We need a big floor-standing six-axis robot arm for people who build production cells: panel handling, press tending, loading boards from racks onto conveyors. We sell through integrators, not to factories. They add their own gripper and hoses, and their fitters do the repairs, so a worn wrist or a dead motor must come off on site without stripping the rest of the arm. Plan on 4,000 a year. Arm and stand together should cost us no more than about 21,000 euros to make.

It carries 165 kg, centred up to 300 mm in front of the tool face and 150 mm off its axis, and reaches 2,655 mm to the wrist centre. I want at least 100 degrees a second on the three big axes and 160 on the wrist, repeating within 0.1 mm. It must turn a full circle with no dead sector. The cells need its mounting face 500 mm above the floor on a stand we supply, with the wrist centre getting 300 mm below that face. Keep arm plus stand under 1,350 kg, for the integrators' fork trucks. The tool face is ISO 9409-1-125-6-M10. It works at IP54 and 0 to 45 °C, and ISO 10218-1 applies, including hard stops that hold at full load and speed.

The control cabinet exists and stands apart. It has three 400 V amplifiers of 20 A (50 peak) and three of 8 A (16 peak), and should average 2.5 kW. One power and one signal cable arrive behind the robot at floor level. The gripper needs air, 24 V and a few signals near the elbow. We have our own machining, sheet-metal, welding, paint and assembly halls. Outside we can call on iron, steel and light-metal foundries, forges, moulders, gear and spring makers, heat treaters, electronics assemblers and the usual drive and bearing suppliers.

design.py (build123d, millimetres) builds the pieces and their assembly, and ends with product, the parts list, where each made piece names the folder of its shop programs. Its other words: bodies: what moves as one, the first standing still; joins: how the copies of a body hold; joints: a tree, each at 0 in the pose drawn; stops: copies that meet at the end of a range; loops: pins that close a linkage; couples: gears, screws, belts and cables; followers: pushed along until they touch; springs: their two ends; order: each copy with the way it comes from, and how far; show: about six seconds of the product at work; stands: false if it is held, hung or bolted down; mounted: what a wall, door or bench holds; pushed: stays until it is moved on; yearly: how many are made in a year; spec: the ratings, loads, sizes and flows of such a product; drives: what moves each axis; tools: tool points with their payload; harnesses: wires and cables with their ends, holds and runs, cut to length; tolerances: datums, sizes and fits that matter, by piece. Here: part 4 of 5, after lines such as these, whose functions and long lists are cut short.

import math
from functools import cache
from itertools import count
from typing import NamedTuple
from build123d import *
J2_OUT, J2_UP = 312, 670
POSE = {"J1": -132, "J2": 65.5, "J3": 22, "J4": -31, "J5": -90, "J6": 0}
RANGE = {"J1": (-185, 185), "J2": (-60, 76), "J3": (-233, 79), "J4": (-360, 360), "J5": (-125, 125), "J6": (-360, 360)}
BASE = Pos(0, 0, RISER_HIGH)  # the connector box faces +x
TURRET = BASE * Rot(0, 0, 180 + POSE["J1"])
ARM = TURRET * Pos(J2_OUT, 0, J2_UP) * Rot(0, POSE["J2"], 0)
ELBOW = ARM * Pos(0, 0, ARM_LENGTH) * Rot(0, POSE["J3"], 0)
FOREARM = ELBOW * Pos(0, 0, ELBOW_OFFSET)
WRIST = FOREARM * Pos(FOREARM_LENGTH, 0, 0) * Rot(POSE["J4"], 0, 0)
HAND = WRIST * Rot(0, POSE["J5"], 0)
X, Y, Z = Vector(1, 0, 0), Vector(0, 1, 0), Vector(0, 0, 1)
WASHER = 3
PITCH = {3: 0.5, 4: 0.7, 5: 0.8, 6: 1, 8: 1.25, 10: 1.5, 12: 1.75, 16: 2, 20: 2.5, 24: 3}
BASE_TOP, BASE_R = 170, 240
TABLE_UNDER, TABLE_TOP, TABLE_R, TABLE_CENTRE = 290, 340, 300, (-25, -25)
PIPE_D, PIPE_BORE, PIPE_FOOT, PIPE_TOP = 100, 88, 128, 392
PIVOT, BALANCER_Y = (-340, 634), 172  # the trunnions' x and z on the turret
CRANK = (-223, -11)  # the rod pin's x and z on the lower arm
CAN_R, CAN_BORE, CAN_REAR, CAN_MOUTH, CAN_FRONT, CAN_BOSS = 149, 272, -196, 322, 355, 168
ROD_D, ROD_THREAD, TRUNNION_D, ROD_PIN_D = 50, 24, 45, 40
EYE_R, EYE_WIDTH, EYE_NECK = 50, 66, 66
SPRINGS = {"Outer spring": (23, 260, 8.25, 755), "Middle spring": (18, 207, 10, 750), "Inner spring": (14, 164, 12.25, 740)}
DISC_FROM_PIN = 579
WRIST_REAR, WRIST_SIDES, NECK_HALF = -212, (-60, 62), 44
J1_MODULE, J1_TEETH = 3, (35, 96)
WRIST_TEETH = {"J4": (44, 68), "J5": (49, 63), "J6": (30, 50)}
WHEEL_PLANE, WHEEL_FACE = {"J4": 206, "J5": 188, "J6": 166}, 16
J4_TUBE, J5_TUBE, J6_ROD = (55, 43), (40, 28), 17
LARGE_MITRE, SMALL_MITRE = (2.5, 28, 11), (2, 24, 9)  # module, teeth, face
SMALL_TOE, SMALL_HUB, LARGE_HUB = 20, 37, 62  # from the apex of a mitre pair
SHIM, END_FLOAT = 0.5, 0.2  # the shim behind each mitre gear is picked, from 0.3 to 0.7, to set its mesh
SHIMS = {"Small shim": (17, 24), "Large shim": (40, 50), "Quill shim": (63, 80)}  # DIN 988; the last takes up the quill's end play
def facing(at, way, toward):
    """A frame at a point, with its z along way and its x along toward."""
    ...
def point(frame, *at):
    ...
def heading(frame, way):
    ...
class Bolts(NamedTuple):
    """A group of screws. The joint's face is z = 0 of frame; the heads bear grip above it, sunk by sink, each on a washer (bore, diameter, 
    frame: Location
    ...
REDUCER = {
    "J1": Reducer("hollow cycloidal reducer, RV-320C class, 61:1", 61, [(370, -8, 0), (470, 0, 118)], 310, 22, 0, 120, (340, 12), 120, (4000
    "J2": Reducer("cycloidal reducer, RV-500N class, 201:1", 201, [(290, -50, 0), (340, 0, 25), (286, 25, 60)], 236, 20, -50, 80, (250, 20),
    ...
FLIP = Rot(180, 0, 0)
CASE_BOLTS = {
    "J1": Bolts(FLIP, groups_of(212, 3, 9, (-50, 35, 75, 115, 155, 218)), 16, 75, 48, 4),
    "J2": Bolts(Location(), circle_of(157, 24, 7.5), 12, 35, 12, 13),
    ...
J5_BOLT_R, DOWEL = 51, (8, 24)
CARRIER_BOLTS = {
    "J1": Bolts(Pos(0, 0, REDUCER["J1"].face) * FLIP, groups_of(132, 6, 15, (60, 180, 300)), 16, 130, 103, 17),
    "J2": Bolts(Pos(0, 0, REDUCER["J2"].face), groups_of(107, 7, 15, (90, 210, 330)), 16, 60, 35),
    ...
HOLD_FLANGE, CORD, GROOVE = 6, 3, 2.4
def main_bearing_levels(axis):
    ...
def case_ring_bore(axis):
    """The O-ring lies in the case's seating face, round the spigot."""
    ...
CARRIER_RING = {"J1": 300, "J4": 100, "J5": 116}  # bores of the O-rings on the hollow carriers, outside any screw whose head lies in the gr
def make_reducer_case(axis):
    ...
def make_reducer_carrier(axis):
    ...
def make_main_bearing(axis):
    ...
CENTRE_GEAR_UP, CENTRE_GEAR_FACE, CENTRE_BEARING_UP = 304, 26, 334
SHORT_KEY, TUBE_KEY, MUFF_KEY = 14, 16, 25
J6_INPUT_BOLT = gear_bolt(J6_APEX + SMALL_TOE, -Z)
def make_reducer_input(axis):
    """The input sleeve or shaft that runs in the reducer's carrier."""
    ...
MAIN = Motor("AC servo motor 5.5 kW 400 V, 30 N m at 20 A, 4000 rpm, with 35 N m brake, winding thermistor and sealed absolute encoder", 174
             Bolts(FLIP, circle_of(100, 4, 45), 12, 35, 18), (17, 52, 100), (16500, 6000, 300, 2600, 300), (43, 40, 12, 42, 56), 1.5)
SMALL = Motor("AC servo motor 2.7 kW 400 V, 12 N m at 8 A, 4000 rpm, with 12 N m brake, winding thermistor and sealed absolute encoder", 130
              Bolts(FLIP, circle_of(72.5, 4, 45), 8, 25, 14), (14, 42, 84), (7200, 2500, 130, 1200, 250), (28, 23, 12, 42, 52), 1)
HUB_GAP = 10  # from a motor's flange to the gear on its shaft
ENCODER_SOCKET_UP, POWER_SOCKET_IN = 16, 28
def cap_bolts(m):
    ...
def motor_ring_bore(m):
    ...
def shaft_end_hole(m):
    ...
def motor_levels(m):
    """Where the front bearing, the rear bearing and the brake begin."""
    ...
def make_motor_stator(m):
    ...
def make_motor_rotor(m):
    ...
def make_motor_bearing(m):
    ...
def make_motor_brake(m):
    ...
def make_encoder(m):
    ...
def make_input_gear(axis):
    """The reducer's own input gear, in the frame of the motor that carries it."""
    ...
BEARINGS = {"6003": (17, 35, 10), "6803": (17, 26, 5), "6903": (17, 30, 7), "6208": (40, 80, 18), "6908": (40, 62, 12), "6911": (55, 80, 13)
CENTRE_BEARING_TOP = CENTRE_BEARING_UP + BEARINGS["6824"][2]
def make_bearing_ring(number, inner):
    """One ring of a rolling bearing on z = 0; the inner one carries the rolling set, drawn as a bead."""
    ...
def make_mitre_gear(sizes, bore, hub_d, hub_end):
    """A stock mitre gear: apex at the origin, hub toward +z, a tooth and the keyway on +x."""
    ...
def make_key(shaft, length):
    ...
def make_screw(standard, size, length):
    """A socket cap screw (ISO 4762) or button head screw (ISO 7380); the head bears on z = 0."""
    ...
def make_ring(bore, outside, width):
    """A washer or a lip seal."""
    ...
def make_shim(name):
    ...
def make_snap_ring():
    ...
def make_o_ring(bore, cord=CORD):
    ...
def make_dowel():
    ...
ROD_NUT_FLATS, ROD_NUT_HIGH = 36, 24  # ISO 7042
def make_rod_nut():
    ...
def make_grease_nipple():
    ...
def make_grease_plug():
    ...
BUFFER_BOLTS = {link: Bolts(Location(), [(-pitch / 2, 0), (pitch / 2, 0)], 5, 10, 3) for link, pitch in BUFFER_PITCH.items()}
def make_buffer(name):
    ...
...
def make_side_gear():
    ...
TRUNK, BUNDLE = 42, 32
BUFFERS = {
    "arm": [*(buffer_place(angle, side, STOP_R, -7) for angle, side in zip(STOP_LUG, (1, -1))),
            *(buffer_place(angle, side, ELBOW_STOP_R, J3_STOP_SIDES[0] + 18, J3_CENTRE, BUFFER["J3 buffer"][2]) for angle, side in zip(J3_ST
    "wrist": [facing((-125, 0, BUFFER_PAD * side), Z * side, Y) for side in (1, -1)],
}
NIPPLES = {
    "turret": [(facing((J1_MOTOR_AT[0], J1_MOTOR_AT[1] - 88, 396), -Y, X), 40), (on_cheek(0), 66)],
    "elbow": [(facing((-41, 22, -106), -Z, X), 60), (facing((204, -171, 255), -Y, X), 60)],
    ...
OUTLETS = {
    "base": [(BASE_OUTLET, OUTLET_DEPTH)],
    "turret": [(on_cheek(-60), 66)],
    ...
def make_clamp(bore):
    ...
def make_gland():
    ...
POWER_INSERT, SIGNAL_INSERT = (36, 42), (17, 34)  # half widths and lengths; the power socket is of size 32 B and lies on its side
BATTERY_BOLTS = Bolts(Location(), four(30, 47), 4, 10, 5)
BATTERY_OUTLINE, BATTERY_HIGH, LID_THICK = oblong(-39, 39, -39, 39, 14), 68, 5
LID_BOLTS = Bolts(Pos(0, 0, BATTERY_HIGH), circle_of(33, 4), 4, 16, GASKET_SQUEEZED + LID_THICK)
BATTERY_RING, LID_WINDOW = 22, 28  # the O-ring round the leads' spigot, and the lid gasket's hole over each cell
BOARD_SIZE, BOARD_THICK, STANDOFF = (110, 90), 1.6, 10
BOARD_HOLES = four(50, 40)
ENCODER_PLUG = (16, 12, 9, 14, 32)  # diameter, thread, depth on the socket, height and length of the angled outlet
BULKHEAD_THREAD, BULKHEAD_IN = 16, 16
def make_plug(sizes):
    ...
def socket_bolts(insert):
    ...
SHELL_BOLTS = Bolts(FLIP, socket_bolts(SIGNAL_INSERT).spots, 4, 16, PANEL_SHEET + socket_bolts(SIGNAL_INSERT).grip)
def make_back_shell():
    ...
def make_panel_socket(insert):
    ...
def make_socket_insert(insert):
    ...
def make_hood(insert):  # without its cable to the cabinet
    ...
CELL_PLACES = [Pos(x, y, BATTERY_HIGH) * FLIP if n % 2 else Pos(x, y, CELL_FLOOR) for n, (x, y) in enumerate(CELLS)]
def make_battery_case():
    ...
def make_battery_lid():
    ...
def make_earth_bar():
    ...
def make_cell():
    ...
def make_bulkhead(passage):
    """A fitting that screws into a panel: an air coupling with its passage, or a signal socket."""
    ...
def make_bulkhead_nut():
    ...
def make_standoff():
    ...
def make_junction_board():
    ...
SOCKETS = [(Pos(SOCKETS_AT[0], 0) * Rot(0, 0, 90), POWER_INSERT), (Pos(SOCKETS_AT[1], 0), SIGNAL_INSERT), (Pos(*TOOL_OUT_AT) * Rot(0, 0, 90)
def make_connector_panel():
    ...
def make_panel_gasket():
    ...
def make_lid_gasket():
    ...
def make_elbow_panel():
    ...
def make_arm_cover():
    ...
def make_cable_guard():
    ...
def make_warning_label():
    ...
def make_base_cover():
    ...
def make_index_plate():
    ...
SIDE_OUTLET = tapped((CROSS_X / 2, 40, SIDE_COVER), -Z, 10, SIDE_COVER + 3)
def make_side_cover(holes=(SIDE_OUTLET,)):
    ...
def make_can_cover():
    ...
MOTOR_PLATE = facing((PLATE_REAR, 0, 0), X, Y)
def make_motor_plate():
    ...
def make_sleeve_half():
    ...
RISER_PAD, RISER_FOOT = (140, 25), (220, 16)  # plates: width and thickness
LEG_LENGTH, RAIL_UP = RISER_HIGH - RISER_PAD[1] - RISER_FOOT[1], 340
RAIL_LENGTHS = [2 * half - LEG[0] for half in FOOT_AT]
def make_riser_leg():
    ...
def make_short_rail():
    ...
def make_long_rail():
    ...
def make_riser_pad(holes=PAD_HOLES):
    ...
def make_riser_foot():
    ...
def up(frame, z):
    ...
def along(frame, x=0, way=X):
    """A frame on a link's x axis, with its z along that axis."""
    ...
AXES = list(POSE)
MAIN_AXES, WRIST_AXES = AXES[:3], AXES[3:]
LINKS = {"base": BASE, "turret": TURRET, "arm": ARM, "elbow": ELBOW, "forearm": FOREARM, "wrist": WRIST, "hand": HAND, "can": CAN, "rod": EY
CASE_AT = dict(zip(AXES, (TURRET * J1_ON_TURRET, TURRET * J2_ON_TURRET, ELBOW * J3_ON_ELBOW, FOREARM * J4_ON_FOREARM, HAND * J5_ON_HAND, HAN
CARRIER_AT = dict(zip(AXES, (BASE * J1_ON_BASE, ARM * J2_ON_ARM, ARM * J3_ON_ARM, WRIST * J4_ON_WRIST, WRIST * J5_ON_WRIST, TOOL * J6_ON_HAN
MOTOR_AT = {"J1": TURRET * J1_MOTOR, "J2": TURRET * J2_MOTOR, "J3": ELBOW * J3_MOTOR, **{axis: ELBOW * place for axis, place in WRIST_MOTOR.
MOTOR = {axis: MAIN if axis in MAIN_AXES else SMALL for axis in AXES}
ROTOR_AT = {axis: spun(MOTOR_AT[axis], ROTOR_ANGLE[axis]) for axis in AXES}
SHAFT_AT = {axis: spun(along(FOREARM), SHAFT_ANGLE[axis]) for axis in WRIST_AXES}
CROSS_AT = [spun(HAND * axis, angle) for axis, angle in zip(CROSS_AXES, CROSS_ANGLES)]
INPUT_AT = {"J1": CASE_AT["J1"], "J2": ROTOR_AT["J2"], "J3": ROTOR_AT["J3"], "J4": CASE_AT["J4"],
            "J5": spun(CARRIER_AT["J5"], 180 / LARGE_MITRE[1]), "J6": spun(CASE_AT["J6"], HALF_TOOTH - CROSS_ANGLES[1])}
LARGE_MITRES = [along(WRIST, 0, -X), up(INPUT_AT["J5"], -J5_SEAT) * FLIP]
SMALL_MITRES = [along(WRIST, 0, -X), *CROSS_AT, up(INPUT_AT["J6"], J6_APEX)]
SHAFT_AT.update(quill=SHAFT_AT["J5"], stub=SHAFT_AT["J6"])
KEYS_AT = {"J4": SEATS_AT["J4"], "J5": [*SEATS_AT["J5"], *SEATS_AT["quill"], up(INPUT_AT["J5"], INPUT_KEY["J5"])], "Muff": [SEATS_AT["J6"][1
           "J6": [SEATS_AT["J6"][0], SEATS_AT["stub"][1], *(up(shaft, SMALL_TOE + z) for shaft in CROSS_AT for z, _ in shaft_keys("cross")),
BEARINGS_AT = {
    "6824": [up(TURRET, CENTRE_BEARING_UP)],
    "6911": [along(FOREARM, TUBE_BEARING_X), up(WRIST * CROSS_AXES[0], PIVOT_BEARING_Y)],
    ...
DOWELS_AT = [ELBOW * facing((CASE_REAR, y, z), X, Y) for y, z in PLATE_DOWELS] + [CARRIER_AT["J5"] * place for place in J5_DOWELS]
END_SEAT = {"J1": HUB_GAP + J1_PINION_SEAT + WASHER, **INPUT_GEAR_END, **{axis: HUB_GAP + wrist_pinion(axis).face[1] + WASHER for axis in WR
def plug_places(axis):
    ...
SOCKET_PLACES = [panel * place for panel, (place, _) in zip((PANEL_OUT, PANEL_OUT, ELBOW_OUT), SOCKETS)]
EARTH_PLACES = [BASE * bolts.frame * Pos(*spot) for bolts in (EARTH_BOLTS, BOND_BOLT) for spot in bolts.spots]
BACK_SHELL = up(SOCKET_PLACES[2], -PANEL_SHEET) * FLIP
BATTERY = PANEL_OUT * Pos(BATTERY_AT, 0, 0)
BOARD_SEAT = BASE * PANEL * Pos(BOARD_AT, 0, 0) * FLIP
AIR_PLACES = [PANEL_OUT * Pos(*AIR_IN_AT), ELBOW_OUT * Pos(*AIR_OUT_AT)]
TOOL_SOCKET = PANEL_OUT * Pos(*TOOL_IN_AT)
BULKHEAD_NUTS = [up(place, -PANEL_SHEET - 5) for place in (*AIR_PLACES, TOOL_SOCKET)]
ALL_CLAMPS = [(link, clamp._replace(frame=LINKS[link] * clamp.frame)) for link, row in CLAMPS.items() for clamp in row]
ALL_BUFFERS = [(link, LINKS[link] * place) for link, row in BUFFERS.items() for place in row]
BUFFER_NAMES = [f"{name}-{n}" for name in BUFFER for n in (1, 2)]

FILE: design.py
ALL_NIPPLES = [(link, LINKS[link] * place) for link, row in NIPPLES.items() for place, _ in row] + [("turret", up(TURRET * t, PIN_FLANGE)) for t in TRUNNIONS] + [("hand", up(HAND * J5_COVER, J5_COVER_HIGH))]
ALL_OUTLETS = [(link, LINKS[link] * place) for link, row in OUTLETS.items() for place, _ in row] + [("hand", HAND * SIDE_BOLTS.frame * Pos(SIDE_OUTLET.at))]
CASE_BODY = dict(zip(AXES, ("turret", "turret", "elbow", "elbow", "hand", "hand")))
CARRIER_BODY = dict(zip(AXES, ("base", "arm", "arm", "wrist", "wrist", "tool")))
MOTOR_BODY = dict(zip(AXES, ["turret"] * 2 + ["elbow"] * 4))

# Each kind of screw: its groups, and the body that each group is on
SCREWS = {
    **{f"{axis} case screw": [(CASE_BODY[axis], CASE_BOLTS[axis].on(CASE_AT[axis]))] for axis in AXES},
    **{f"{axis} carrier screw": [(CARRIER_BODY[axis], CARRIER_BOLTS[axis].on(CARRIER_AT[axis]))] for axis in AXES},
    **{f"{axis} end screw": [(f"{axis} rotor", Bolts(ROTOR_AT[axis], [(0, 0)], 8, length, END_SEAT[axis]))] for axis, length in zip(AXES, (85, 85, 110, 60, 45, 20))},
    "Gear screw": [("J6 shaft", GEAR_BOLTS["stub"][0].on(up(SHAFT_AT["stub"], SHAFTS["stub"][1]))),
                   *((f"cross shaft {n}", bolt.on(up(shaft, SMALL_TOE))) for n, shaft in enumerate(CROSS_AT, 1) for bolt in GEAR_BOLTS["cross"]), ("J6 input", J6_INPUT_BOLT.on(INPUT_AT["J6"]))],
    "Main motor screw": [(MOTOR_BODY[axis], MAIN.bolts.on(MOTOR_AT[axis])) for axis in MAIN_AXES],
    "Wrist motor screw": [("elbow", SMALL.bolts.on(MOTOR_AT[axis])) for axis in WRIST_AXES],
    "Cap screw": [(MOTOR_BODY[axis], cap_bolts(MOTOR[axis]).on(MOTOR_AT[axis])) for axis in AXES],
    "Anchor screw": [("base", ANCHORS.on(BASE))],
    "Earth screw": [("base", EARTH_BOLTS.on(BASE))],
    "Panel earth screw": [("base", BOND_BOLT.on(BASE))],
    "Gland screw": [("base", GLAND_BOLTS.on(BASE * GLAND))],
    "Blanking screw": [("base", SPARE_BOLTS.on(BASE))],
    "Crush tube screw": [("base", CRUSH_BOLT.on(BASE * place)) for place in CRUSH_TUBES],
    "Dog screw": [("turret", DOG_BOLTS.on(TURRET * DOG))],
    "Pin end screw": [("arm", PIN_END_BOLT.on(ARM * ROD_PIN * PIN_FACE))],
    "Panel screw": [("base", PANEL_BOLTS.on(BASE * BOX_FACE))],
    "Socket screw": [*(("base", socket_bolts(insert).on(place)) for place, (_, insert) in zip(SOCKET_PLACES, SOCKETS[:2])), ("base", BATTERY_BOLTS.on(BATTERY))],
    "Shell screw": [("elbow", SHELL_BOLTS.on(BACK_SHELL))],
    "Earth bar screw": [("base", EARTH_BAR_BOLTS.on(BASE * EARTH_BAR_AT))],
    "Lid screw": [("base", LID_BOLTS.on(BATTERY))],
    "Board screw": [("base", Bolts(up(BOARD_SEAT, STANDOFF), BOARD_HOLES, 3, 6, BOARD_THICK))],
    "Pin screw": [*(("turret", TRUNNION_BOLTS.on(TURRET * t)) for t in TRUNNIONS), ("arm", ROD_PIN_BOLTS.on(ARM * ROD_PIN))],
    "Can screw": [("can", CAN_BOLTS.on(CAN))],
    "Can cover screw": [("can", CAN_COVER_BOLTS.on(CAN * CAN_COVER))],
    "Cover screw": [("turret", GUARD_BOLTS.on(TURRET * GUARD)), ("arm", ARM_COVER_BOLTS.on(ARM * ARM_COVER)), ("elbow", ELBOW_PANEL_BOLTS.on(ELBOW * ELBOW_PANEL)),
                    ("base", FLOOR_BOLTS.on(BASE))],
    "Index screw": [("base", INDEX_BOLTS.on(BASE * INDEX))],
    "Plate screw": [("elbow", PLATE_BOLTS.on(ELBOW))],
    "Forearm screw": [("elbow", FOREARM_BOLTS.on(FOREARM))],
    "Sleeve screw": [("elbow", row.on(FOREARM)) for row in SLEEVE_BOLTS],
    "Cartridge screw": [("hand", CARTRIDGE_BOLTS.on(HAND * axis)) for axis in CROSS_AXES],
    "Side cover screw": [("hand", SIDE_BOLTS.on(HAND))],
    "Clamp screw": [(link, clamp.bolts()) for link, clamp in ALL_CLAMPS],
    "Buffer screw": [(link, BUFFER_BOLTS[link].on(place)) for link, place in ALL_BUFFERS],
}


def screws(name):
    return [head * make_screw(group.standard, group.size, group.length) for _, group in SCREWS[name] for head in group.heads()]


def washers(*names):
    return [seat * make_ring(*group.washer) for name in names for _, group in SCREWS[name] for seat in group.seats()]


def each(places, piece):
    return [place * piece for place in places]


def on_motors(axes, z=0, places=MOTOR_AT):
    return [up(places[axis], level) for axis in axes for level in (z if isinstance(z, tuple) else (z,))]


def main_bearings(axis):
    return each([up(CASE_AT[axis], z) for z in main_bearing_levels(axis)], make_main_bearing(axis))


def case_ring(axis):
    return up(CASE_AT[axis], GROOVE / 2 * (-1 if axis == "J5" else 1)) * make_o_ring(case_ring_bore(axis))


def carrier_ring(axis):
    return up(CARRIER_AT[axis], REDUCER[axis].face - GROOVE / 2) * make_o_ring(CARRIER_RING[axis])


def rings(number, inner):
    return each(BEARINGS_AT[number], make_bearing_ring(number, inner))


if __name__ == "__main__":
    assembly = Compound(children=[
        BASE * make_base(),  # Base-1
        TURRET * make_turret(),  # Turret-1
        ARM * make_lower_arm(),  # Lower arm-1
        ELBOW * make_elbow_housing(),  # Elbow housing-1
        FOREARM * make_forearm(),  # Forearm-1
        WRIST * make_wrist_body(),  # Wrist body-1
        HAND * make_wrist_fork(),  # Wrist fork-1
        up(CARRIER_AT["J6"], REDUCER["J6"].face) * make_tool_flange(),  # Tool flange-1
        up(BASE, PIPE_FOOT) * make_cable_pipe(),  # Cable pipe-1
        BASE * Pos(*SWING_PIVOT, SWING_SEAT) * make_swing_stop(),  # Swing stop-1
        BASE * Pos(*SWING_PIVOT, SWING_SCREW_UP) * make_shoulder_screw(),  # Shoulder screw-1
        *each([BASE * place for place in CRUSH_TUBES], make_crush_tube()),  # Crush tube
        TURRET * DOG * make_stop_dog(),  # Stop dog-1
        along(FOREARM, TUBE_SEAL_X) * make_ring(*TUBE_SEAL),  # Tube seal-1
        up(WRIST * CROSS_AXES[0], WRIST_SIDES[1] - PIVOT_SEAL[2]) * make_ring(*PIVOT_SEAL),  # Pivot seal-1
        *washers("J4 carrier screw", "J5 case screw"),  # Wrist washer
        up(TURRET, SEAL_UP) * make_ring(*PIPE_SEAL),  # Pipe seal-1
        up(BASE, PIPE_CAP_UP) * make_pipe_cap(),  # Pipe cap-1
        ELBOW * MOTOR_PLATE * make_motor_plate(),  # Motor plate-1
        *each([up(place, -DOWEL[1] / 2) for place in DOWELS_AT], make_dowel()),  # Dowel
        HAND * J5_COVER * make_j5_cover(),  # J5 cover-1
        HAND * SIDE_BOLTS.frame * make_side_cover(),  # Side cover-1
        ARM * ARM_COVER * make_arm_cover(),  # Arm cover-1
        TURRET * GUARD * make_cable_guard(),  # Cable guard-1
        TURRET * WARNING * make_warning_label(),  # Warning label-1
        BASE * INDEX * make_index_plate(),  # Index plate-1
        BASE * FLOOR_BOLTS.frame * make_base_cover(),  # Base cover-1
        *each(EARTH_PLACES, make_ring(6.4, 11, EARTH_WASHER)),  # Earth lock washer
        ELBOW * ELBOW_PANEL * make_elbow_panel(),  # Elbow panel-1
        *each([FOREARM, FOREARM * FLIP], make_sleeve_half()),  # Sleeve half

        *each([Pos(x, y, 0) for x, y in FEET], make_riser_foot()),  # Riser foot
        *each([Pos(x, y, RISER_FOOT[1]) for x, y in FEET], make_riser_leg()),  # Riser leg
        *each([BASE * Pos(x, y, 0) * (Pos(0, 0, -RISER_PAD[1]) if x * y > 0 else FLIP) for x, y in FEET], make_riser_pad()),  # Riser pad
        *each([facing((-RAIL_LENGTHS[0] / 2, side * FOOT_AT[1], RAIL_UP), X, Y) for side in (1, -1)], make_short_rail()),  # Short rail
        *each([facing((side * FOOT_AT[0], -RAIL_LENGTHS[1] / 2, RAIL_UP), Y, X) for side in (1, -1)], make_long_rail()),  # Long rail
        *each([BASE * Pos(x, y, ANCHOR_SEAT) for x, y in ANCHORS.spots], make_ring(21, 37, WASHER)),  # Anchor washer

        CAN * make_balancer_can(),  # Balancer can-1
        CAN * make_front_plate(),  # Front plate-1
        CAN * CAN_COVER * make_can_cover(),  # Can cover-1
        along(CAN, GUIDE_FACE, -X) * make_rod_guide(),  # Rod guide-1
        along(CAN, GUIDE_FACE, -X) * make_ring(*WIPER),  # Rod wiper-1
        along(CAN, SPRING_SEAT, -X) * make_outer_spring(),  # Outer spring-1
        along(CAN, SPRING_SEAT, -X) * make_middle_spring(),  # Middle spring-1
        along(CAN, SPRING_SEAT, -X) * make_inner_spring(),  # Inner spring-1
        *each([CAN * facing((0, side * (CAN_BOSS + BUSH_FLANGE), 0), Y * -side, X) for side in (-1, 1)], make_trunnion_bush()),  # Trunnion bush
        *each([TURRET * t * PIN_FACE for t in TRUNNIONS], make_trunnion_pin()),  # Trunnion pin
        EYE * make_rod_eye(),  # Rod eye-1
        along(EYE, ROD_IN_EYE - EYE_NECK - ROD_LENGTH) * make_balancer_rod(),  # Balancer rod-1
        along(EYE, DISC_RING - DISC_THICK - DISC_FROM_PIN) * make_spring_disc(),  # Spring disc-1
        along(EYE, DISC_RING - DISC_THICK - DISC_FROM_PIN, -X) * make_rod_nut(),  # Rod nut-1
        ARM * ROD_PIN * PIN_FACE * make_rod_pin(),  # Rod pin-1
        EYE * facing((0, -BEARINGS["NA6908"][2] / 2, 0), -Y, X) * make_eye_spacer(),  # Eye spacer-1

        CASE_AT["J1"] * make_reducer_case("J1"),  # J1 reducer case-1
        CARRIER_AT["J1"] * make_reducer_carrier("J1"),  # J1 reducer carrier-1
        INPUT_AT["J1"] * make_reducer_input("J1"),  # J1 reducer input-1
        *main_bearings("J1"),  # J1 main bearing
        case_ring("J1"),  # J1 O-ring-1
        carrier_ring("J1"),  # J1 carrier O-ring-1
        CASE_AT["J2"] * make_reducer_case("J2"),  # J2 reducer case-1
        CARRIER_AT["J2"] * make_reducer_carrier("J2"),  # J2 reducer carrier-1
        INPUT_AT["J2"] * make_input_gear("J2"),  # J2 reducer input-1
        *main_bearings("J2"),  # J2 main bearing
        case_ring("J2"),  # J2 O-ring-1
        CASE_AT["J3"] * make_reducer_case("J3"),  # J3 reducer case-1
        CARRIER_AT["J3"] * make_reducer_carrier("J3"),  # J3 reducer carrier-1
        INPUT_AT["J3"] * make_input_gear("J3"),  # J3 reducer input-1
        *main_bearings("J3"),  # J3 main bearing
        case_ring("J3"),  # J3 O-ring-1
        CASE_AT["J4"] * make_reducer_case("J4"),  # J4 reducer case-1
        CARRIER_AT["J4"] * make_reducer_carrier("J4"),  # J4 reducer carrier-1
        INPUT_AT["J4"] * make_reducer_input("J4"),  # J4 reducer input-1
        *main_bearings("J4"),  # J4 main bearing
        case_ring("J4"),  # J4 O-ring-1
        carrier_ring("J4"),  # J4 carrier O-ring-1
        CASE_AT["J5"] * make_reducer_case("J5"),  # J5 reducer case-1
        CARRIER_AT["J5"] * make_reducer_carrier("J5"),  # J5 reducer carrier-1
        INPUT_AT["J5"] * make_reducer_input("J5"),  # J5 reducer input-1
        *main_bearings("J5"),  # J5 main bearing
        case_ring("J5"),  # J5 O-ring-1
        up(CASE_AT["J5"], REDUCER["J5"].case[1][1] + GROOVE / 2) * make_o_ring(case_ring_bore("J5")),  # J5 O-ring-2
        carrier_ring("J5"),  # J5 carrier O-ring-1
        CASE_AT["J6"] * make_reducer_case("J6"),  # J6 reducer case-1
        CARRIER_AT["J6"] * make_reducer_carrier("J6"),  # J6 reducer carrier-1
        INPUT_AT["J6"] * make_reducer_input("J6"),  # J6 reducer input-1
        *main_bearings("J6"),  # J6 main bearing
        case_ring("J6"),  # J6 O-ring-1

        *each(on_motors(MAIN_AXES), make_motor_stator(MAIN)),  # Main motor stator
        *each(on_motors(MAIN_AXES, 0, ROTOR_AT), make_motor_rotor(MAIN)),  # Main motor rotor
        *each(on_motors(MAIN_AXES, motor_levels(MAIN)[:2]), make_motor_bearing(MAIN)),  # Main motor bearing
        *each(on_motors(MAIN_AXES, motor_levels(MAIN)[2]), make_motor_brake(MAIN)),  # Main motor brake
        *each(on_motors(MAIN_AXES), make_encoder(MAIN)),  # Main motor encoder
        *each(on_motors(MAIN_AXES, -GROOVE / 2), make_o_ring(motor_ring_bore(MAIN))),  # Main motor O-ring
        *each([place * FLIP for place in on_motors(MAIN_AXES, -MAIN.length)], make_main_cap()),  # Main cap
        *each(on_motors(WRIST_AXES), make_motor_stator(SMALL)),  # Wrist motor stator
        *each(on_motors(WRIST_AXES, 0, ROTOR_AT), make_motor_rotor(SMALL)),  # Wrist motor rotor
        *each(on_motors(WRIST_AXES, motor_levels(SMALL)[:2]), make_motor_bearing(SMALL)),  # Wrist motor bearing
        *each(on_motors(WRIST_AXES, motor_levels(SMALL)[2]), make_motor_brake(SMALL)),  # Wrist motor brake
        *each(on_motors(WRIST_AXES), make_encoder(SMALL)),  # Wrist motor encoder
        *each(on_motors(WRIST_AXES, -GROOVE / 2), make_o_ring(motor_ring_bore(SMALL))),  # Wrist motor O-ring
        *each([place * FLIP for place in on_motors(WRIST_AXES, -SMALL.length)], make_wrist_cap()),  # Wrist cap
        *each([plug_places(axis)[0] for axis in MAIN_AXES], make_plug(MAIN.plug)),  # Main power plug
        *each([plug_places(axis)[0] for axis in WRIST_AXES], make_plug(SMALL.plug)),  # Wrist power plug
        *each([plug_places(axis)[1] for axis in AXES], make_plug(ENCODER_PLUG)),  # Encoder plug

        up(ROTOR_AT["J1"], HUB_GAP) * make_j1_pinion(),  # J1 pinion-1
        up(TURRET, CENTRE_GEAR_UP) * make_centre_gear(),  # Centre gear-1
        up(TURRET, CENTRE_BEARING_TOP) * make_snap_ring(),  # Snap ring-1
        up(ROTOR_AT["J4"], HUB_GAP) * make_j4_pinion(),  # J4 pinion-1
        up(ROTOR_AT["J5"], HUB_GAP) * make_j5_pinion(),  # J5 pinion-1
        up(ROTOR_AT["J6"], HUB_GAP) * make_j6_pinion(),  # J6 pinion-1
        *each([up(head, -WASHER) for name in ("J1 end screw", "Pin end screw") for head in SCREWS[name][0][1].heads()], make_ring(8.4, 45, WASHER)),  # Large end washer
        *each([up(ROTOR_AT[axis], END_SEAT[axis] - WASHER) for axis in WRIST_AXES], make_ring(8.4, 35, WASHER)),  # End washer

        up(SHAFT_AT["J4"], WHEEL_PLANE["J4"]) * make_j4_wheel(),  # J4 wheel-1
        up(SHAFT_AT["J5"], WHEEL_PLANE["J5"]) * make_j5_wheel(),  # J5 wheel-1
        up(SHAFT_AT["J6"], WHEEL_PLANE["J6"]) * make_j6_wheel(),  # J6 wheel-1
        up(SHAFT_AT["J4"], SHAFTS["J4"][1]) * make_j4_tube(),  # J4 tube-1
        up(SHAFT_AT["J5"], SHAFTS["J5"][1]) * make_j5_tube(),  # J5 tube-1
        up(SHAFT_AT["J6"], SHAFTS["J6"][1]) * make_j6_shaft(),  # J6 shaft-1
        along(FOREARM, STEADY_X) * make_steady_bush(),  # Steady bush-1
        *each([along(FOREARM, STEADY_X + x) for x in STEADY_RINGS_AT], make_o_ring(*STEADY_RING)),  # Steady O-ring
        up(SHAFT_AT["quill"], SHAFTS["quill"][1]) * make_j5_quill(),  # J5 quill-1
        up(SHAFT_AT["stub"], SHAFTS["stub"][1]) * make_j6_stub_shaft(),  # J6 stub shaft-1
        along(WRIST, QUILL_SEAT, -X) * make_j5_muff(),  # J5 muff-1
        along(WRIST, STUB_REAR + (MUFF_LENGTH["J6"] - SHAFT_GAP) / 2, -X) * make_j6_muff(),  # J6 muff-1
        along(WRIST, WRIST_BEARING_X) * make_mitre_spacer(),  # Mitre spacer-1
        along(WRIST, QUILL_SEAT - SHIM, -X) * make_bearing_spacer(),  # Bearing spacer-1
        along(WRIST, QUILL_SEAT, -X) * make_shim("Quill shim"),  # Quill shim-1
        *each([up(apex, LARGE_HUB - SHIM) for apex in LARGE_MITRES], make_shim("Large shim")),  # Large shim
        *each([up(apex, SMALL_HUB - SHIM) for apex in SMALL_MITRES], make_shim("Small shim")),  # Small shim
        *washers("Gear screw"),  # Gear washer
        *each(LARGE_MITRES, make_mitre_gear(LARGE_MITRE, J5_TUBE[0], 56, LARGE_HUB - SHIM)),  # Large mitre gear
        *each(SMALL_MITRES, make_mitre_gear(SMALL_MITRE, J6_ROD, 28, SMALL_HUB - SHIM)),  # Small mitre gear
        *each([up(shaft, SMALL_TOE) for shaft in CROSS_AT], make_cross_shaft()),  # Cross shaft
        *each([up(HAND * axis, SMALL_HUB) for axis in CROSS_AXES], make_cartridge()),  # Cartridge
        *each([up(shaft, SIDE_GEAR_Y) for shaft in CROSS_AT], make_side_gear()),  # Side gear
        *each(KEYS_AT["J4"], make_key(J4_TUBE[0], TUBE_KEY)),  # J4 key
        *each(KEYS_AT["J5"], make_key(J5_TUBE[0], TUBE_KEY)),  # J5 key
        *each(KEYS_AT["J6"], make_key(J6_ROD, SHORT_KEY)),  # J6 key
        *each(KEYS_AT["Muff"], make_key(J6_ROD, MUFF_KEY)),  # Muff key
        *rings("6824", True),  # Bearing 6824 inner ring
        *rings("6824", False),  # Bearing 6824 outer ring
        *rings("6911", True),  # Bearing 6911 inner ring
        *rings("6911", False),  # Bearing 6911 outer ring
        *rings("6908", True),  # Bearing 6908 inner ring
        *rings("6908", False),  # Bearing 6908 outer ring
        *rings("6208", True),  # Bearing 6208 inner ring
        *rings("6208", False),  # Bearing 6208 outer ring
        *rings("6903", True),  # Bearing 6903 inner ring
        *rings("6903", False),  # Bearing 6903 outer ring
        *rings("6803", True),  # Bearing 6803 inner ring
        *rings("6803", False),  # Bearing 6803 outer ring
        *rings("6003", True),  # Bearing 6003 inner ring
        *rings("6003", False),  # Bearing 6003 outer ring
        *rings("NA6908", True),  # Bearing NA6908 inner ring
        *rings("NA6908", False),  # Bearing NA6908 outer ring

        BASE * PANEL * make_connector_panel(),  # Connector panel-1
        up(BASE * PANEL, -GASKET) * make_panel_gasket(),  # Panel gasket-1
        SOCKET_PLACES[0] * make_panel_socket(POWER_INSERT),  # Power socket-1
        SOCKET_PLACES[0] * make_socket_insert(POWER_INSERT),  # Power insert-1
        SOCKET_PLACES[0] * make_hood(POWER_INSERT),  # Power hood-1
        *each(SOCKET_PLACES[1:], make_panel_socket(SIGNAL_INSERT)),  # Panel socket
        *each(SOCKET_PLACES[1:], make_socket_insert(SIGNAL_INSERT)),  # Socket insert
        SOCKET_PLACES[1] * make_hood(SIGNAL_INSERT),  # Hood-1
        BACK_SHELL * make_back_shell(),  # Back shell-1
        BASE * EARTH_BAR_AT * make_earth_bar(),  # Earth bar-1
        BASE * GLAND * make_gland(),  # Trunk gland-1
        BATTERY * make_battery_case(),  # Battery case-1
        BATTERY * make_battery_lid(),  # Battery lid-1
        up(BATTERY, BATTERY_HIGH + GASKET_SQUEEZED - GASKET) * make_lid_gasket(),  # Lid gasket-1
        up(BATTERY, GROOVE / 2) * make_o_ring(BATTERY_RING),  # Spigot O-ring-1
        *each([BATTERY * place for place in CELL_PLACES], make_cell()),  # Cell
        *each([BOARD_SEAT * Pos(x, y, 0) for x, y in BOARD_HOLES], make_standoff()),  # Standoff
        up(BOARD_SEAT, STANDOFF) * make_junction_board(),  # Junction board-1
        *each(AIR_PLACES, make_bulkhead(7)),  # Air coupling
        TOOL_SOCKET * make_bulkhead(0),  # Tool socket-1
        *each(BULKHEAD_NUTS, make_bulkhead_nut()),  # Bulkhead nut
        *each([clamp.frame for _, clamp in ALL_CLAMPS if clamp.bore == TRUNK], make_clamp(TRUNK)),  # Trunk clamp
        *each([clamp.frame for _, clamp in ALL_CLAMPS if clamp.bore == BUNDLE], make_clamp(BUNDLE)),  # Cable clamp
        *each([ARM * place for place in BUFFERS["arm"][:2]], make_buffer("J2 buffer")),  # J2 buffer
        *each([ARM * place for place in BUFFERS["arm"][2:]], make_buffer("J3 buffer")),  # J3 buffer
        *each([WRIST * place for place in BUFFERS["wrist"]], make_buffer("Buffer")),  # Buffer
        *each([place for _, place in ALL_NIPPLES], make_grease_nipple()),  # Grease nipple
        *each([place for _, place in ALL_OUTLETS], make_grease_plug()),  # Grease plug

        *screws("J1 case screw"),  # J1 case screw
        *screws("J2 case screw"),  # J2 case screw
        *screws("J3 case screw"),  # J3 case screw
        *screws("J4 case screw"),  # J4 case screw
        *screws("J5 case screw"),  # J5 case screw
        *screws("J6 case screw"),  # J6 case screw
        *screws("J1 carrier screw"),  # J1 carrier screw
        *screws("J2 carrier screw"),  # J2 carrier screw
        *screws("J3 carrier screw"),  # J3 carrier screw
        *screws("J4 carrier screw"),  # J4 carrier screw
        *screws("J5 carrier screw"),  # J5 carrier screw
        *screws("J6 carrier screw"),  # J6 carrier screw
        *screws("J1 end screw"),  # J1 end screw
        *screws("J2 end screw"),  # J2 end screw
        *screws("J3 end screw"),  # J3 end screw
        *screws("J4 end screw"),  # J4 end screw
        *screws("J5 end screw"),  # J5 end screw
        *screws("J6 end screw"),  # J6 end screw
        *screws("Gear screw"),  # Gear screw
        *screws("Main motor screw"),  # Main motor screw
        *screws("Wrist motor screw"),  # Wrist motor screw
        *screws("Cap screw"),  # Cap screw
        *screws("Anchor screw"),  # Anchor screw
        *screws("Earth screw"),  # Earth screw
        *screws("Index screw"),  # Index screw
        *screws("Shell screw"),  # Shell screw
        *screws("Earth bar screw"),  # Earth bar screw
        *screws("Lid screw"),  # Lid screw
        *screws("Panel earth screw"),  # Panel earth screw
        *screws("Gland screw"),  # Gland screw
        *screws("Blanking screw"),  # Blanking screw
        *screws("Crush tube screw"),  # Crush tube screw
        *screws("Dog screw"),  # Dog screw
        *screws("Pin end screw"),  # Pin end screw
        *screws("Panel screw"),  # Panel screw
        *screws("Socket screw"),  # Socket screw
        *screws("Board screw"),  # Board screw
        *screws("Pin screw"),  # Pin screw
        *screws("Can screw"),  # Can screw
        *screws("Can cover screw"),  # Can cover screw
        *screws("Cover screw"),  # Cover screw
        *screws("Plate screw"),  # Plate screw
        *screws("Forearm screw"),  # Forearm screw
        *screws("Sleeve screw"),  # Sleeve screw
        *screws("Cartridge screw"),  # Cartridge screw
        *screws("Side cover screw"),  # Side cover screw
        *screws("Clamp screw"),  # Clamp screw
        *screws("Buffer screw"),  # Buffer screw
    ])


# ================================================================ pieces
YELLOW, GREY, RED, BLACK = "#e6c312 paint", "#4c4f52 paint", "#b3202a plastic", "#17181a paint"
IRON, GEAR_STEEL, SHAFT_STEEL, SHEET_STEEL = "ductile iron", "case-hardening steel 16MnCr5", "alloy steel 42CrMo4", "steel DC01"


def made(material, finish, *names):
    return {name: {"folder": name.lower().replace(" ", "_"), "material": material, "finish": finish} for name in names}


def bought(what, finish, grams, material="steel", threads=()):
    return {"bought": what, "finish": finish, "material": material, "grams": grams, **({"threads": list(threads)} if threads else {})}


def thread(male, d, pitch, start, end):
    return {"male": male, "d": d, "pitch": pitch, "from": list(start), "to": list(end)}


def threads_of(holes):
    return [thread(False, h.tap, PITCH[h.tap], h.at, Vector(h.at) + h.way * h.thread) for h in holes]


def reducer_pieces(axis):
    r = REDUCER[axis]
    return {f"{axis} reducer case": bought(r.name, BLACK, r.grams[0], threads=threads_of(CASE_BOLTS[axis].tapped() if axis == "J1" else [])),
            f"{axis} reducer carrier": bought(r.name, "steel", r.grams[1], threads=threads_of([] if axis in ("J1", "J5") else CARRIER_BOLTS[axis].tapped())),
            f"{axis} main bearing": bought(r.name, "steel", r.grams[2]),
            f"{axis} reducer input": bought(r.name, "steel", r.grams[3], threads=threads_of(J6_INPUT_BOLT.tapped() if axis == "J6" else [])),
            f"{axis} O-ring": {"bought": f"ORING {case_ring_bore(axis)}x{CORD}"}}


def motor_pieces(kind, m):
    half, power, signal = m.frame / 2, POWER_SOCKET_IN - m.length, -ENCODER_SOCKET_UP - m.length
    return {f"{kind} motor stator": bought(m.name, BLACK, m.grams[0], threads=[*threads_of(cap_bolts(m).tapped()), thread(True, m.plug[1], m.plug_pitch, (half + 20, 0, power), (half + 6, 0, power))]),
            f"{kind} motor rotor": bought(m.name, "steel", m.grams[1], threads=threads_of([shaft_end_hole(m)])),
            f"{kind} motor bearing": bought(m.name, "steel", m.grams[2]),
            f"{kind} motor brake": bought(m.name, "zinc steel", m.grams[3]),
            f"{kind} motor encoder": bought(m.name, "black plastic", m.grams[4], "aluminium", [thread(True, 12, 1, (half + 18, 0, signal), (half + 7, 0, signal))]),
            f"{kind} motor O-ring": {"bought": f"ORING {motor_ring_bore(m)}x{CORD}"}}


DRY_SCREWS = ("Cap screw", "Socket screw", "Shell screw", "Lid screw", "Earth screw", "Earth bar screw", "Panel earth screw", "Board screw", "Anchor screw")  # the lock on all others seals their threads too
BEARING_GRAMS = {"6003": 40, "6803": 8, "6903": 18, "6208": 370, "6908": 110, "6911": 180, "6824": 520, "NA6908": 430}
BEARING_KIND = {"6003": " open", "6803": "-2RS C3", "6903": "-2RS C3", "6908": "-2RS C3", "6911": "-2RS C3", "6208": "-2RS C3"}  # C3 leaves clearance under one pressed ring
CONNECTOR_SET = "heavy-duty connector set: bulkhead socket with gasket and latches, crimp insert and hood, 42 pins, 250 V 10 A"
POWER_SET = "modular heavy-duty connector set, size 32 B: bulkhead socket with gasket and latches, hood, and frame with leading PE contact, 10 pins of 690 V 70 A and 28 pins of 500 V 16 A"
BULKHEAD = [thread(True, BULKHEAD_THREAD, 1.5, (0, 0, 0), (0, 0, -BULKHEAD_IN))]
PIECES = {
    **made("cast iron", GREY, "Base"),  # EN-GJL-300
    **made(IRON, YELLOW, "Turret", "Lower arm", "Elbow housing", "Balancer can", "Front plate", "Rod eye"),
    **made("cast steel", BLACK, "Stop dog"),  # GE240, normalised by the foundry
    **made("mild steel S235", "blackened steel", "Swing stop", "Crush tube", "Pipe cap"),
    **made("rubber EPDM", "black rubber", "Panel gasket", "Lid gasket"),
    # A356-T6, heat-treated by the foundry before machining: yield 185 MPa. The wrist body's neck bears 35 MPa at J5's rated torque, and 85 at its peak
    **made("aluminium A356", YELLOW, "Forearm", "Wrist body", "Wrist fork", "J5 cover"),
    **made("mild steel S235", YELLOW, "Motor plate", "Side cover", "Can cover", "Elbow panel", "Cable guard"),
    **made(SHEET_STEEL, YELLOW, "Arm cover", "Sleeve half"),
    **made("mild steel S235", GREY, "Connector panel", "Index plate"),
    **made(SHEET_STEEL, GREY, "Base cover"),
    **made("mild steel S235", "#c9cbc8 paint", "Riser foot", "Riser leg", "Riser pad", "Short rail", "Long rail"),
    **made("steel C45", "zinc steel", "Cable pipe"),  # its seal's track, like the J4 tube's, is induction-hardened and ground
    **made(GEAR_STEEL, "steel", "J1 pinion", "Centre gear", "J4 pinion", "J5 pinion", "J6 pinion", "J4 wheel", "J5 wheel", "J6 wheel", "Side gear"),
    **made(SHAFT_STEEL, "steel", "J6 shaft", "J6 stub shaft", "Cross shaft", "J5 muff", "J6 muff"),
    **made(SHAFT_STEEL, "blackened steel", "Trunnion pin", "Rod pin"),
    **made(SHAFT_STEEL, "chrome", "Balancer rod"),
    **made("steel C45", "blackened steel", "Tool flange", "Spring disc"),
    **made("steel C45", "steel", "J4 tube", "J5 tube", "J5 quill", "Cartridge", "Eye spacer", "Mitre spacer", "Bearing spacer", "Steady bush"),
    **made("phosphor bronze", "bronze", "Rod guide", "Trunnion bush"),
    **made("spring steel", "blackened steel", *SPRINGS),
    **made("PC-ABS V0", RED, "Main cap", "Wrist cap"),
    **made("FR4", "green", "Junction board"),
    **{name: piece for axis in AXES for name, piece in reducer_pieces(axis).items()},
    **{f"{axis} carrier O-ring": {"bought": f"ORING {bore}x{CORD}"} for axis, bore in CARRIER_RING.items()},
    **motor_pieces("Main", MAIN),
    **motor_pieces("Wrist", SMALL),
    **{f"Bearing {n} {ring} ring": bought(f"{'needle roller' if n[0] == 'N' else 'ball'} bearing {n}{BEARING_KIND.get(n, '-2RS')}, {d} x {outside} x {width}", "steel", BEARING_GRAMS[n] / 2)
       for n, (d, outside, width) in BEARINGS.items() for ring in ("inner", "outer")},
    **{name: {"bought": f"{groups[0][1].standard} M{groups[0][1].size}x{groups[0][1].length}" + " with thread lock" * (name not in DRY_SCREWS)} for name, groups in SCREWS.items()},
    "Large mitre gear": bought("stock mitre gear, module 2.5, 28 teeth, carburised and ground", "steel", 340),
    "Small mitre gear": bought("stock mitre gear, module 2, 24 teeth, carburised and ground", "steel", 90),
    "J4 key": bought(f"parallel key DIN 6885 A 6x6x{TUBE_KEY}", "steel", 4),
    "J5 key": bought(f"parallel key DIN 6885 A 6x6x{TUBE_KEY}", "steel", 4),
    "J6 key": bought(f"parallel key DIN 6885 A 5x5x{SHORT_KEY}", "steel", 3),
    "Anchor washer": {"bought": "ISO7089 M20"},
    "Wrist washer": bought("hardened washer 10.5 x 20 x 2, 300 HV", "blackened steel", 3.6),
    "Gear washer": bought("shaft end washer 6.6 x 22 x 2", "blackened steel", 5.4),
    **{name: bought(f"shim ring DIN 988 {bore} x {outside} x {SHIM}", "steel", grams) for (name, (bore, outside)), grams in zip(SHIMS.items(), (0.9, 2.8, 7.5))},
    "Snap ring": {**bought("snap ring (circlip) for shafts SW 120", "blackened steel", 15, "spring steel"), "flexible": True},
    "Steady O-ring": {"bought": "ORING {}x{}".format(*STEADY_RING)},
    "Muff key": bought(f"parallel key DIN 6885 A 5x5x{MUFF_KEY}", "steel", 5),
    "Shoulder screw": bought("shoulder screw ISO 7379 20 x 30, M16, with thread lock", "zinc steel", 180, threads=[thread(True, SWING_SCREW[2], 2, (0, 0, 0), (0, 0, -SWING_SCREW[3]))]),
    "Tube seal": bought("rotary shaft lip seal DIN 3760 55 x 72 x 8, FKM", "black rubber", 25, "rubber FKM"),
    "Pivot seal": bought("rotary shaft lip seal DIN 3760 55 x 80 x 8, NBR", "black rubber", 35, "rubber NBR"),
    "Rod wiper": bought("rod wiper seal 50 x 60 x 5/8, NBR in a steel case", "black rubber", 15, "rubber NBR"),
    "Trunk gland": bought(f"split flanged cable gland with sealing insert and face seal, for a {TRUNK} mm bundle, IP65", "black plastic", 110, "PA6"),
    "Earth lock washer": bought("serrated lock washer DIN 6798 A 6.4", "zinc steel", 0.4),
    "Dowel": {"bought": "ISO2338 8x24"},
    "Warning label": bought("self-adhesive warning label 84 x 50 x 1: prop the arm and run in the balancer's two jacking bolts before taking off this motor", "#f07d1a plastic", 5, "PC"),
    "Large end washer": bought("shaft end washer 8.4 x 45 x 3", "blackened steel", 36),
    "End washer": bought("shaft end washer 8.4 x 35 x 3", "blackened steel", 21),
    "Pipe seal": bought("rotary shaft lip seal DIN 3760 AS 100 x 120 x 12 with dust lip, NBR", "black rubber", 70, "rubber NBR"),
    "Rod nut": bought("all-metal lock nut M24, class 10", "zinc steel", 125, threads=[thread(False, ROD_THREAD, 3, (0, 0, 0), (0, 0, ROD_NUT_HIGH))]),
    "Buffer": bought("stop buffer 54 x 34 x 10, NBR on a steel plate", "black rubber", 45, "rubber NBR"),
    "J2 buffer": bought("stop buffer 64 x 60 x 40, polyurethane rubber 92 Shore A on a steel plate", "#e6c312 plastic", 255, "TPU"),
    "J3 buffer": bought("stop buffer 58 x 34 x 30, polyurethane rubber 95 Shore A on a steel plate", "black rubber", 105, "TPU"),
    "Grease nipple": bought("grease nipple DIN 71412 A M10 x 1.5", "zinc steel", 10, threads=[thread(True, 10, 1.5, (0, 0, 0), (0, 0, -8))]),
    "Grease plug": bought("collared screw plug M10 with sealing coat", "blackened steel", 6, threads=[thread(True, 10, 1.5, (0, 0, 0), (0, 0, -8))]),
    "Trunk clamp": bought(f"two-piece cable clamp block, {TRUNK} mm", "black plastic", 70, "PA6"),
    "Cable clamp": bought(f"two-piece cable clamp block, {BUNDLE} mm", "#e6c312 plastic", 55, "PA6"),
    **{f"{kind} power plug": bought(f"M{m.plug[1]} angled screened power plug, 6 pins, 630 V {amps} A", "black plastic", grams, "zinc", [thread(False, m.plug[1], m.plug_pitch, (0, 0, -m.plug[2]), (0, 0, 0))])
       for kind, m, amps, grams in (("Main", MAIN, 70, 380), ("Wrist", SMALL, 28, 140))},
    "Power socket": bought(POWER_SET, "#8b8e90 paint", 330, "aluminium"),
    "Power insert": bought(POWER_SET, "grey plastic", 320, "PC"),
    "Power hood": bought(POWER_SET, "#8b8e90 paint", 750, "aluminium"),
    "Encoder plug": bought("M12 angled screened plug, 8 pins", "nickel", 35, "zinc", [thread(False, 12, 1, (0, 0, -ENCODER_PLUG[2]), (0, 0, 0))]),
    "Panel socket": bought(CONNECTOR_SET, "#8b8e90 paint", 150, "aluminium"),
    "Socket insert": bought(CONNECTOR_SET, "grey plastic", 80, "PC"),
    "Hood": bought(CONNECTOR_SET, "#8b8e90 paint", 380, "aluminium"),
    "Back shell": bought("rear housing with gasket and M12 cable gland for the heavy-duty socket, IP65", "#8b8e90 paint", 130, "aluminium", threads_of(SHELL_BOLTS.tapped())),
    "Earth bar": bought("earth terminal bar, 8 ways to 10 mm2, 63 A", "brass", 80, "brass"),
    "Battery case": bought("battery case for 4 D cells, with lid and leads", "#303234 plastic", 160, "ABS", threads_of(LID_BOLTS.tapped())),
    "Spigot O-ring": {"bought": f"ORING {BATTERY_RING}x{CORD}"},
    "Battery lid": bought("lid with contact springs for the battery case", "#303234 plastic", 30, "ABS"),
    "Cell": bought("alkaline cell D (LR20), 1.5 V", "zinc steel", 140),
    "Standoff": bought("hexagon standoff M3 x 10, male and female", "brass", 2, "brass", [thread(True, 3, 0.5, (0, 0, 0), (0, 0, -PANEL_SHEET)), thread(False, 3, 0.5, (0, 0, STANDOFF), (0, 0, 3))]),
    "Air coupling": bought("push-in bulkhead air coupling M16 for 10 mm hose", "nickel", 45, "brass", BULKHEAD),
    "Tool socket": bought("panel socket M16, 6 pins, for tool signals", "nickel", 35, "brass", BULKHEAD),
    "Bulkhead nut": bought("lock nut M16 x 1.5", "nickel", 8, "brass", [thread(False, BULKHEAD_THREAD, 1.5, (0, 0, 0), (0, 0, 5))]),
}
PIECES["Balancer rod"]["threads"] = [thread(True, ROD_THREAD, 3, (0, 0, 0), (0, 0, ROD_TAIL - 6)), thread(True, ROD_THREAD, 3, (0, 0, ROD_LENGTH), (0, 0, ROD_LENGTH - ROD_IN_EYE + 6))]
PIECES["Rod eye"]["threads"] = [thread(False, ROD_THREAD, 3, (-EYE_NECK, 0, 0), (ROD_IN_EYE + 1 - EYE_NECK, 0, 0))]  # tightened on the rod's shoulder, with thread lock


# ================================================================ bodies, joins and joints
def one(*names):
    return [f"{name}-1" for name in names]


def some(name, *numbers):
    return [f"{name}-{n}" for n in numbers]


def screw_names(name, group):
    before = sum(len(bolts.spots) for _, bolts in SCREWS[name][:group])
    return some(name, *range(before + 1, before + 1 + len(SCREWS[name][group][1].spots)))


def of_motor(axis, part):
    return f"{'Main' if axis in MAIN_AXES else 'Wrist'} {part}-{AXES.index(axis) % 3 + 1}"


def plug_name(axis, power):
    return of_motor(axis, "power plug") if power else f"Encoder plug-{AXES.index(axis) + 1}"


def motor_bearings(axis):
    n = AXES.index(axis) % 3
    return some(f"{'Main' if axis in MAIN_AXES else 'Wrist'} motor bearing", 2 * n + 1, 2 * n + 2)


def inner(number, n=1):
    return f"Bearing {number} inner ring-{n}"


def outer(number, n=1):
    return f"Bearing {number} outer ring-{n}"


def clamp_name(i):
    return f"Cable clamp-{i}" if i else "Trunk clamp-1"


END_WASHERS = {"J1": "Large end washer-1", **{axis: f"End washer-{i}" for i, axis in enumerate(WRIST_AXES, 1)}}
WRIST_WASHERS = [f"Wrist washer-{n}" for n, _ in enumerate(CARRIER_BOLTS["J4"].spots, 1)]
COVER_WASHERS = [f"Wrist washer-{n}" for n, _ in enumerate(CASE_BOLTS["J5"].spots, len(WRIST_WASHERS) + 1)]
BODIES = {
    "base": one("Base"),
    "swing stop": one("Swing stop"),
    "turret": one("Turret", "Pipe seal", "Cable guard", "Stop dog", "Warning label") + some("Trunnion pin", 1, 2) + [outer("6824")],
    "arm": one("Lower arm", "Arm cover", "Rod pin", "Eye spacer") + ["Large end washer-2", inner("NA6908")],
    "elbow": one("Elbow housing", "Forearm", "Motor plate", "Elbow panel", "Back shell", "Tube seal") + some("Sleeve half", 1, 2) + some("Dowel", 1, 2) + ["Bulkhead nut-2", "Air coupling-2", "Panel socket-2", "Socket insert-2", outer("6911")],
    "wrist": one("Wrist body", "Bearing spacer", "Quill shim", "Pivot seal") + WRIST_WASHERS + some("Dowel", 3, 4) + [outer("6208"), outer("6208", 2), outer("6911", 2)],
    "hand": one("Wrist fork", "J5 cover", "Side cover") + some("Cartridge", 1, 2) + COVER_WASHERS + ["J5 O-ring-2", inner("6911", 2)] + [outer("6003", n) for n in (1, 2, 3, 4)],
    "tool": one("Tool flange"),
    "can": one("Balancer can", "Front plate", "Can cover", "Rod guide", "Rod wiper", *SPRINGS) + some("Trunnion bush", 1, 2),
    "rod": one("Balancer rod", "Rod eye", "Spring disc", "Rod nut") + [outer("NA6908")],
    "J1 input": one("J1 reducer input", "Centre gear", "Snap ring") + [inner("6824")],
    "J4 shaft": one("J4 tube", "J4 wheel", "J4 reducer input") + some("J4 key", 1, 2) + [inner("6911"), outer("6908")],
    "J5 shaft": one("J5 tube", "J5 wheel", "J5 muff", "J5 quill", "Large mitre gear", "Large shim", "Mitre spacer", "Steady bush") + some("Steady O-ring", 1, 2) + some("J5 key", 1, 2, 3, 4)
                + [inner("6908"), inner("6208"), inner("6208", 2), outer("6803"), outer("6803", 2), *(outer("6903", n) for n in (1, 2, 3))],
    "J5 input": ["J5 reducer input-1", "Large mitre gear-2", "Large shim-2", "J5 key-5"],
    "J6 shaft": one("J6 shaft", "J6 wheel", "J6 muff", "J6 stub shaft", "Small mitre gear", "Small shim") + some("J6 key", 1, 2) + some("Muff key", 1, 2)
                + [inner("6803"), inner("6803", 2), *(inner("6903", n) for n in (1, 2, 3))],
    **{f"cross shaft {n}": [f"Cross shaft-{n}", f"Side gear-{n}", f"Small mitre gear-{n + 1}", f"Small shim-{n + 1}", *some("J6 key", 2 * n + 1, 2 * n + 2), inner("6003", 2 * n - 1), inner("6003", 2 * n)] for n in (1, 2)},
    "J6 input": ["J6 reducer input-1", "Small mitre gear-4", "Small shim-4", "J6 key-7"],
    **{f"{axis} rotor": [of_motor(axis, "motor rotor")] + ([f"{axis} pinion-1", END_WASHERS[axis]] if axis in END_WASHERS else one(f"{axis} reducer input")) for axis in AXES},
}
for n, axis in enumerate(AXES, 1):
    BODIES[CASE_BODY[axis]] += one(f"{axis} reducer case", f"{axis} O-ring") + some(f"{axis} main bearing", 1, 2)
    BODIES[CARRIER_BODY[axis]] += one(f"{axis} reducer carrier") + one(f"{axis} carrier O-ring") * (axis in CARRIER_RING)
    BODIES[MOTOR_BODY[axis]] += [of_motor(axis, part) for part in ("motor stator", "motor brake", "motor encoder", "motor O-ring", "cap", "power plug")] + [f"Encoder plug-{n}"]
    BODIES[MOTOR_BODY[axis]] += motor_bearings(axis)
for name, groups in SCREWS.items():
    for i, (body, _) in enumerate(groups):
        BODIES[body] += screw_names(name, i)
for i, (body, _) in enumerate(ALL_CLAMPS):
    BODIES[body].append(clamp_name(i))
for name, (body, _) in zip(BUFFER_NAMES, ALL_BUFFERS):
    BODIES[body].append(name)
for name, row in (("Gear washer", SCREWS["Gear screw"]), ("Grease nipple", ALL_NIPPLES), ("Grease plug", ALL_OUTLETS)):
    for n, (body, _) in enumerate(row, 1):
        BODIES["elbow" if body == "forearm" else body].append(f"{name}-{n}")

PRESSED = [
    ("Centre gear-1", "J1 reducer input-1"), (inner("6824"), "J1 reducer input-1"), ("Pipe seal-1", "Turret-1"), ("Rod guide-1", "Front plate-1"), (outer("NA6908"), "Rod eye-1"),
    *((f"Trunnion bush-{n}", "Balancer can-1") for n in (1, 2)), *((f"Dowel-{n}", "Elbow housing-1") for n in (1, 2)),
    ("Cable pipe-1", "Base-1"), ("Pipe cap-1", "Cable pipe-1"), ("Rod wiper-1", "Rod guide-1"), *((f"Dowel-{n}", "Wrist body-1") for n in (3, 4)),
    ("Tube seal-1", "Forearm-1"), ("Pivot seal-1", "Wrist body-1"), (outer("6911", 2), "Wrist body-1"),
    ("J4 wheel-1", "J4 tube-1"), (inner("6911"), "J4 tube-1"), ("J5 wheel-1", "J5 tube-1"), (inner("6908"), "J5 tube-1"),
    *((part, "J6 shaft-1") for part in ("J6 wheel-1", inner("6903"), inner("6803"), inner("6803", 2))),
    *((part, "J5 quill-1") for part in ("J5 muff-1", "Large mitre gear-1", inner("6208"), inner("6208", 2))),
    *((part, "J6 stub shaft-1") for part in ("J6 muff-1", "Small mitre gear-1", inner("6903", 2), inner("6903", 3))),
    *((part, f"Cross shaft-{n}") for n in (1, 2) for part in (f"Small mitre gear-{n + 1}", inner("6003", 2 * n - 1), inner("6003", 2 * n))),
    ("Large mitre gear-2", "J5 reducer input-1"), ("Small mitre gear-4", "J6 reducer input-1"),
]
WELDED = [*((f"Riser leg-{n}", f"Riser {plate}-{n}") for n in (1, 2, 3, 4) for plate in ("foot", "pad")),
          *((rail, f"Riser leg-{n}") for rail, legs in {"Short rail-1": (1, 2), "Short rail-2": (3, 4), "Long rail-1": (1, 4), "Long rail-2": (2, 3)}.items() for n in legs)]
JOINS = [
    *([a, b, "press"] for a, b in PRESSED),
    *([a, b, "weld"] for a, b in WELDED),
    [outer("6908"), "J4 wheel-1", "glue"], [outer("6903"), "J5 tube-1", "glue"],  # retaining compound: a second press would take up their clearance
    *([outer("6803", n), "Steady bush-1", "glue"] for n in (1, 2)),
    [inner("6911", 2), "Cartridge-1", "glue"],  # likewise, against fretting: it sets where the bolted fork has put the ring, with no end load
    [*one("Warning label", "Turret"), "glue"],
    [*one("Power hood", "Power socket"), "snap"], [*one("Hood", "Panel socket"), "snap"],  # the latches are levers that a hand swings over the pegs
]


def hinge(name, on, moves, frame, way=Z):
    limits = {"range": [end - POSE[name] for end in RANGE[name]]} if name in RANGE else {}
    return {"name": name, "type": "hinge", "on": on, "moves": moves, "at": frame.position, "axis": heading(frame, way), **limits}


def runs_in(name, on, frame, way=Z):
    return hinge(name, on, name, frame, way)


def pin_distance(j2):
    return (point(Pos(J2_OUT, 0, J2_UP) * Rot(0, j2, 0), CRANK[0], 0, CRANK[1]) - Vector(PIVOT[0], 0, PIVOT[1])).length


STROKE = [limit(pin_distance(j2) for j2 in range(RANGE["J2"][0], RANGE["J2"][1] + 1)) - PIVOT_TO_PIN.length for limit in (min, max)]
JOINTS = [
    hinge("J1", "base", "turret", up(TURRET, (BASE_TOP + TABLE_UNDER) / 2)),
    hinge("J2", "turret", "arm", CASE_AT["J2"]),
    hinge("J3", "arm", "elbow", CASE_AT["J3"]),
    hinge("J4", "elbow", "wrist", CASE_AT["J4"]),
    hinge("J5", "wrist", "hand", CASE_AT["J5"]),
    hinge("J6", "hand", "tool", CASE_AT["J6"]),
    runs_in("can", "turret", CAN, Y),
    {**runs_in("swing stop", "base", BASE * Pos(*SWING_PIVOT, SWING_SEAT + SWING_THICK / 2)), "range": [-SWING_ANGLE, SWING_ANGLE]},
    {"name": "rod", "type": "slide", "on": "can", "moves": "rod", "at": point(CAN, CAN_MOUTH, 0, 0), "axis": heading(CAN, X), "range": [math.floor(STROKE[0]), math.ceil(STROKE[1])]},
    runs_in("J1 input", "turret", BEARINGS_AT["6824"][0]),
    runs_in("J4 shaft", "elbow", BEARINGS_AT["6911"][0]),
    runs_in("J5 shaft", "elbow", BEARINGS_AT["6908"][0]),
    runs_in("J5 input", "hand", INPUT_AT["J5"]),
    runs_in("J6 input", "hand", INPUT_AT["J6"]),
    *(runs_in(f"cross shaft {n}", "hand", up(shaft, 60)) for n, shaft in enumerate(CROSS_AT, 1)),
    runs_in("J6 shaft", "elbow", BEARINGS_AT["6903"][0]),
    *(runs_in(f"{axis} rotor", MOTOR_BODY[axis], MOTOR_AT[axis]) for axis in AXES),
]


def couple(follows, drive, ratio, *between, **more):
    return {"follows": follows, "drive": drive, "ratio": ratio, "between": list(between), **more}


SPUR = {"J1": J1_TEETH[1] / J1_TEETH[0], "J2": 1, "J3": 1, **{axis: wheel / pinion for axis, (pinion, wheel) in WRIST_TEETH.items()}}

REDUCER_INPUT = {"J1": ("J1 input", -1), "J2": ("J2 rotor", 1), "J3": ("J3 rotor", -1), "J4": ("J4 shaft", 1), "J5": ("J5 input", -1), "J6": ("J6 input", 1)}
# Each couple is one mesh, at its teeth's ratio. The J5 and J6 trains also roll as the joints that they pass through turn, and the controller
# adds that to their motors' angles (J4 to J5's; J4 and J5 to J6's). A couple follows one joint, so these shares aren't listed
COUPLES = [
    *(couple(joint, axis, sign * REDUCER[axis].ratio, *one(f"{axis} reducer input", f"{axis} reducer carrier"), unit=True) for axis, (joint, sign) in REDUCER_INPUT.items()),
    couple("J1 rotor", "J1 input", SPUR["J1"], *one("J1 pinion", "Centre gear")),
    couple("J5 shaft", "J5 input", 1 / REDUCER["J5"].ratio - 1, *some("Large mitre gear", 1, 2)),  # 1:1, but the input's 101 turns in the fork are 100 in the wrist body
    couple("cross shaft 2", "J6 input", -1, *some("Small mitre gear", 3, 4)),
    couple("cross shaft 1", "cross shaft 2", -1, *some("Side gear", 1, 2)),
    couple("J6 shaft", "cross shaft 1", 1, *some("Small mitre gear", 1, 2)),
    *(couple(f"{axis} rotor", f"{axis} shaft", -SPUR[axis], *one(f"{axis} pinion", f"{axis} wheel")) for axis in WRIST_AXES),
]
# Rated: the lesser of the reducer's rating and the motor's lasting torque through the gearing at 80%. Peak: what the reducer bears at starting.
RATINGS = {"J1": (3100, 7800, 130), "J2": (4800, 12000, 115), "J3": (3700, 9300, 125), "J4": (980, 2450, 180), "J5": (1000, 2450, 180), "J6": (600, 1500, 260)}
DRIVES = [{"joint": axis, "by": [of_motor(axis, "motor stator"), of_motor(axis, "motor rotor")], "rated": rated, "peak": peak, "speed": speed, "brake": True,
           **({"with": {"J5": "J4", "J6": "J5"}[axis]} if axis in ("J5", "J6") else {})}  # the J6 motor turns with J4 as well
          for axis, (rated, peak, speed) in RATINGS.items()]


# ================================================================ order of assembly
def put(names, frame=None, way=Z, travel=0):
    names = [names] if isinstance(names, str) else list(names)
    return {"put": names, **({"from": heading(frame, way), "travel": travel} if frame is not None else {})}


def led_in(name, frame, *moves):
    return {"put": [name], "path": [heading(frame, move) for move in moves]}


def group(name, *steps):
    return {"group": name, "steps": list(steps)}


def drive_in(name, i=0, travel=0):
    bolts = SCREWS[name][i][1]
    return put(screw_names(name, i), bolts.frame, Z, travel or bolts.length + 150)


def bearing(number, n=1):
    return [inner(number, n), outer(number, n)]


def key_in(axis, n):
    return put(f"{axis} key-{n}", KEYS_AT[axis][n - 1], X, 30)


def key_led_in(axis, n):
    """A key whose seat lies inside a bore."""
    return led_in(f"{axis} key-{n}", KEYS_AT[axis][n - 1], (5, 0, 0), (0, 0, 80))
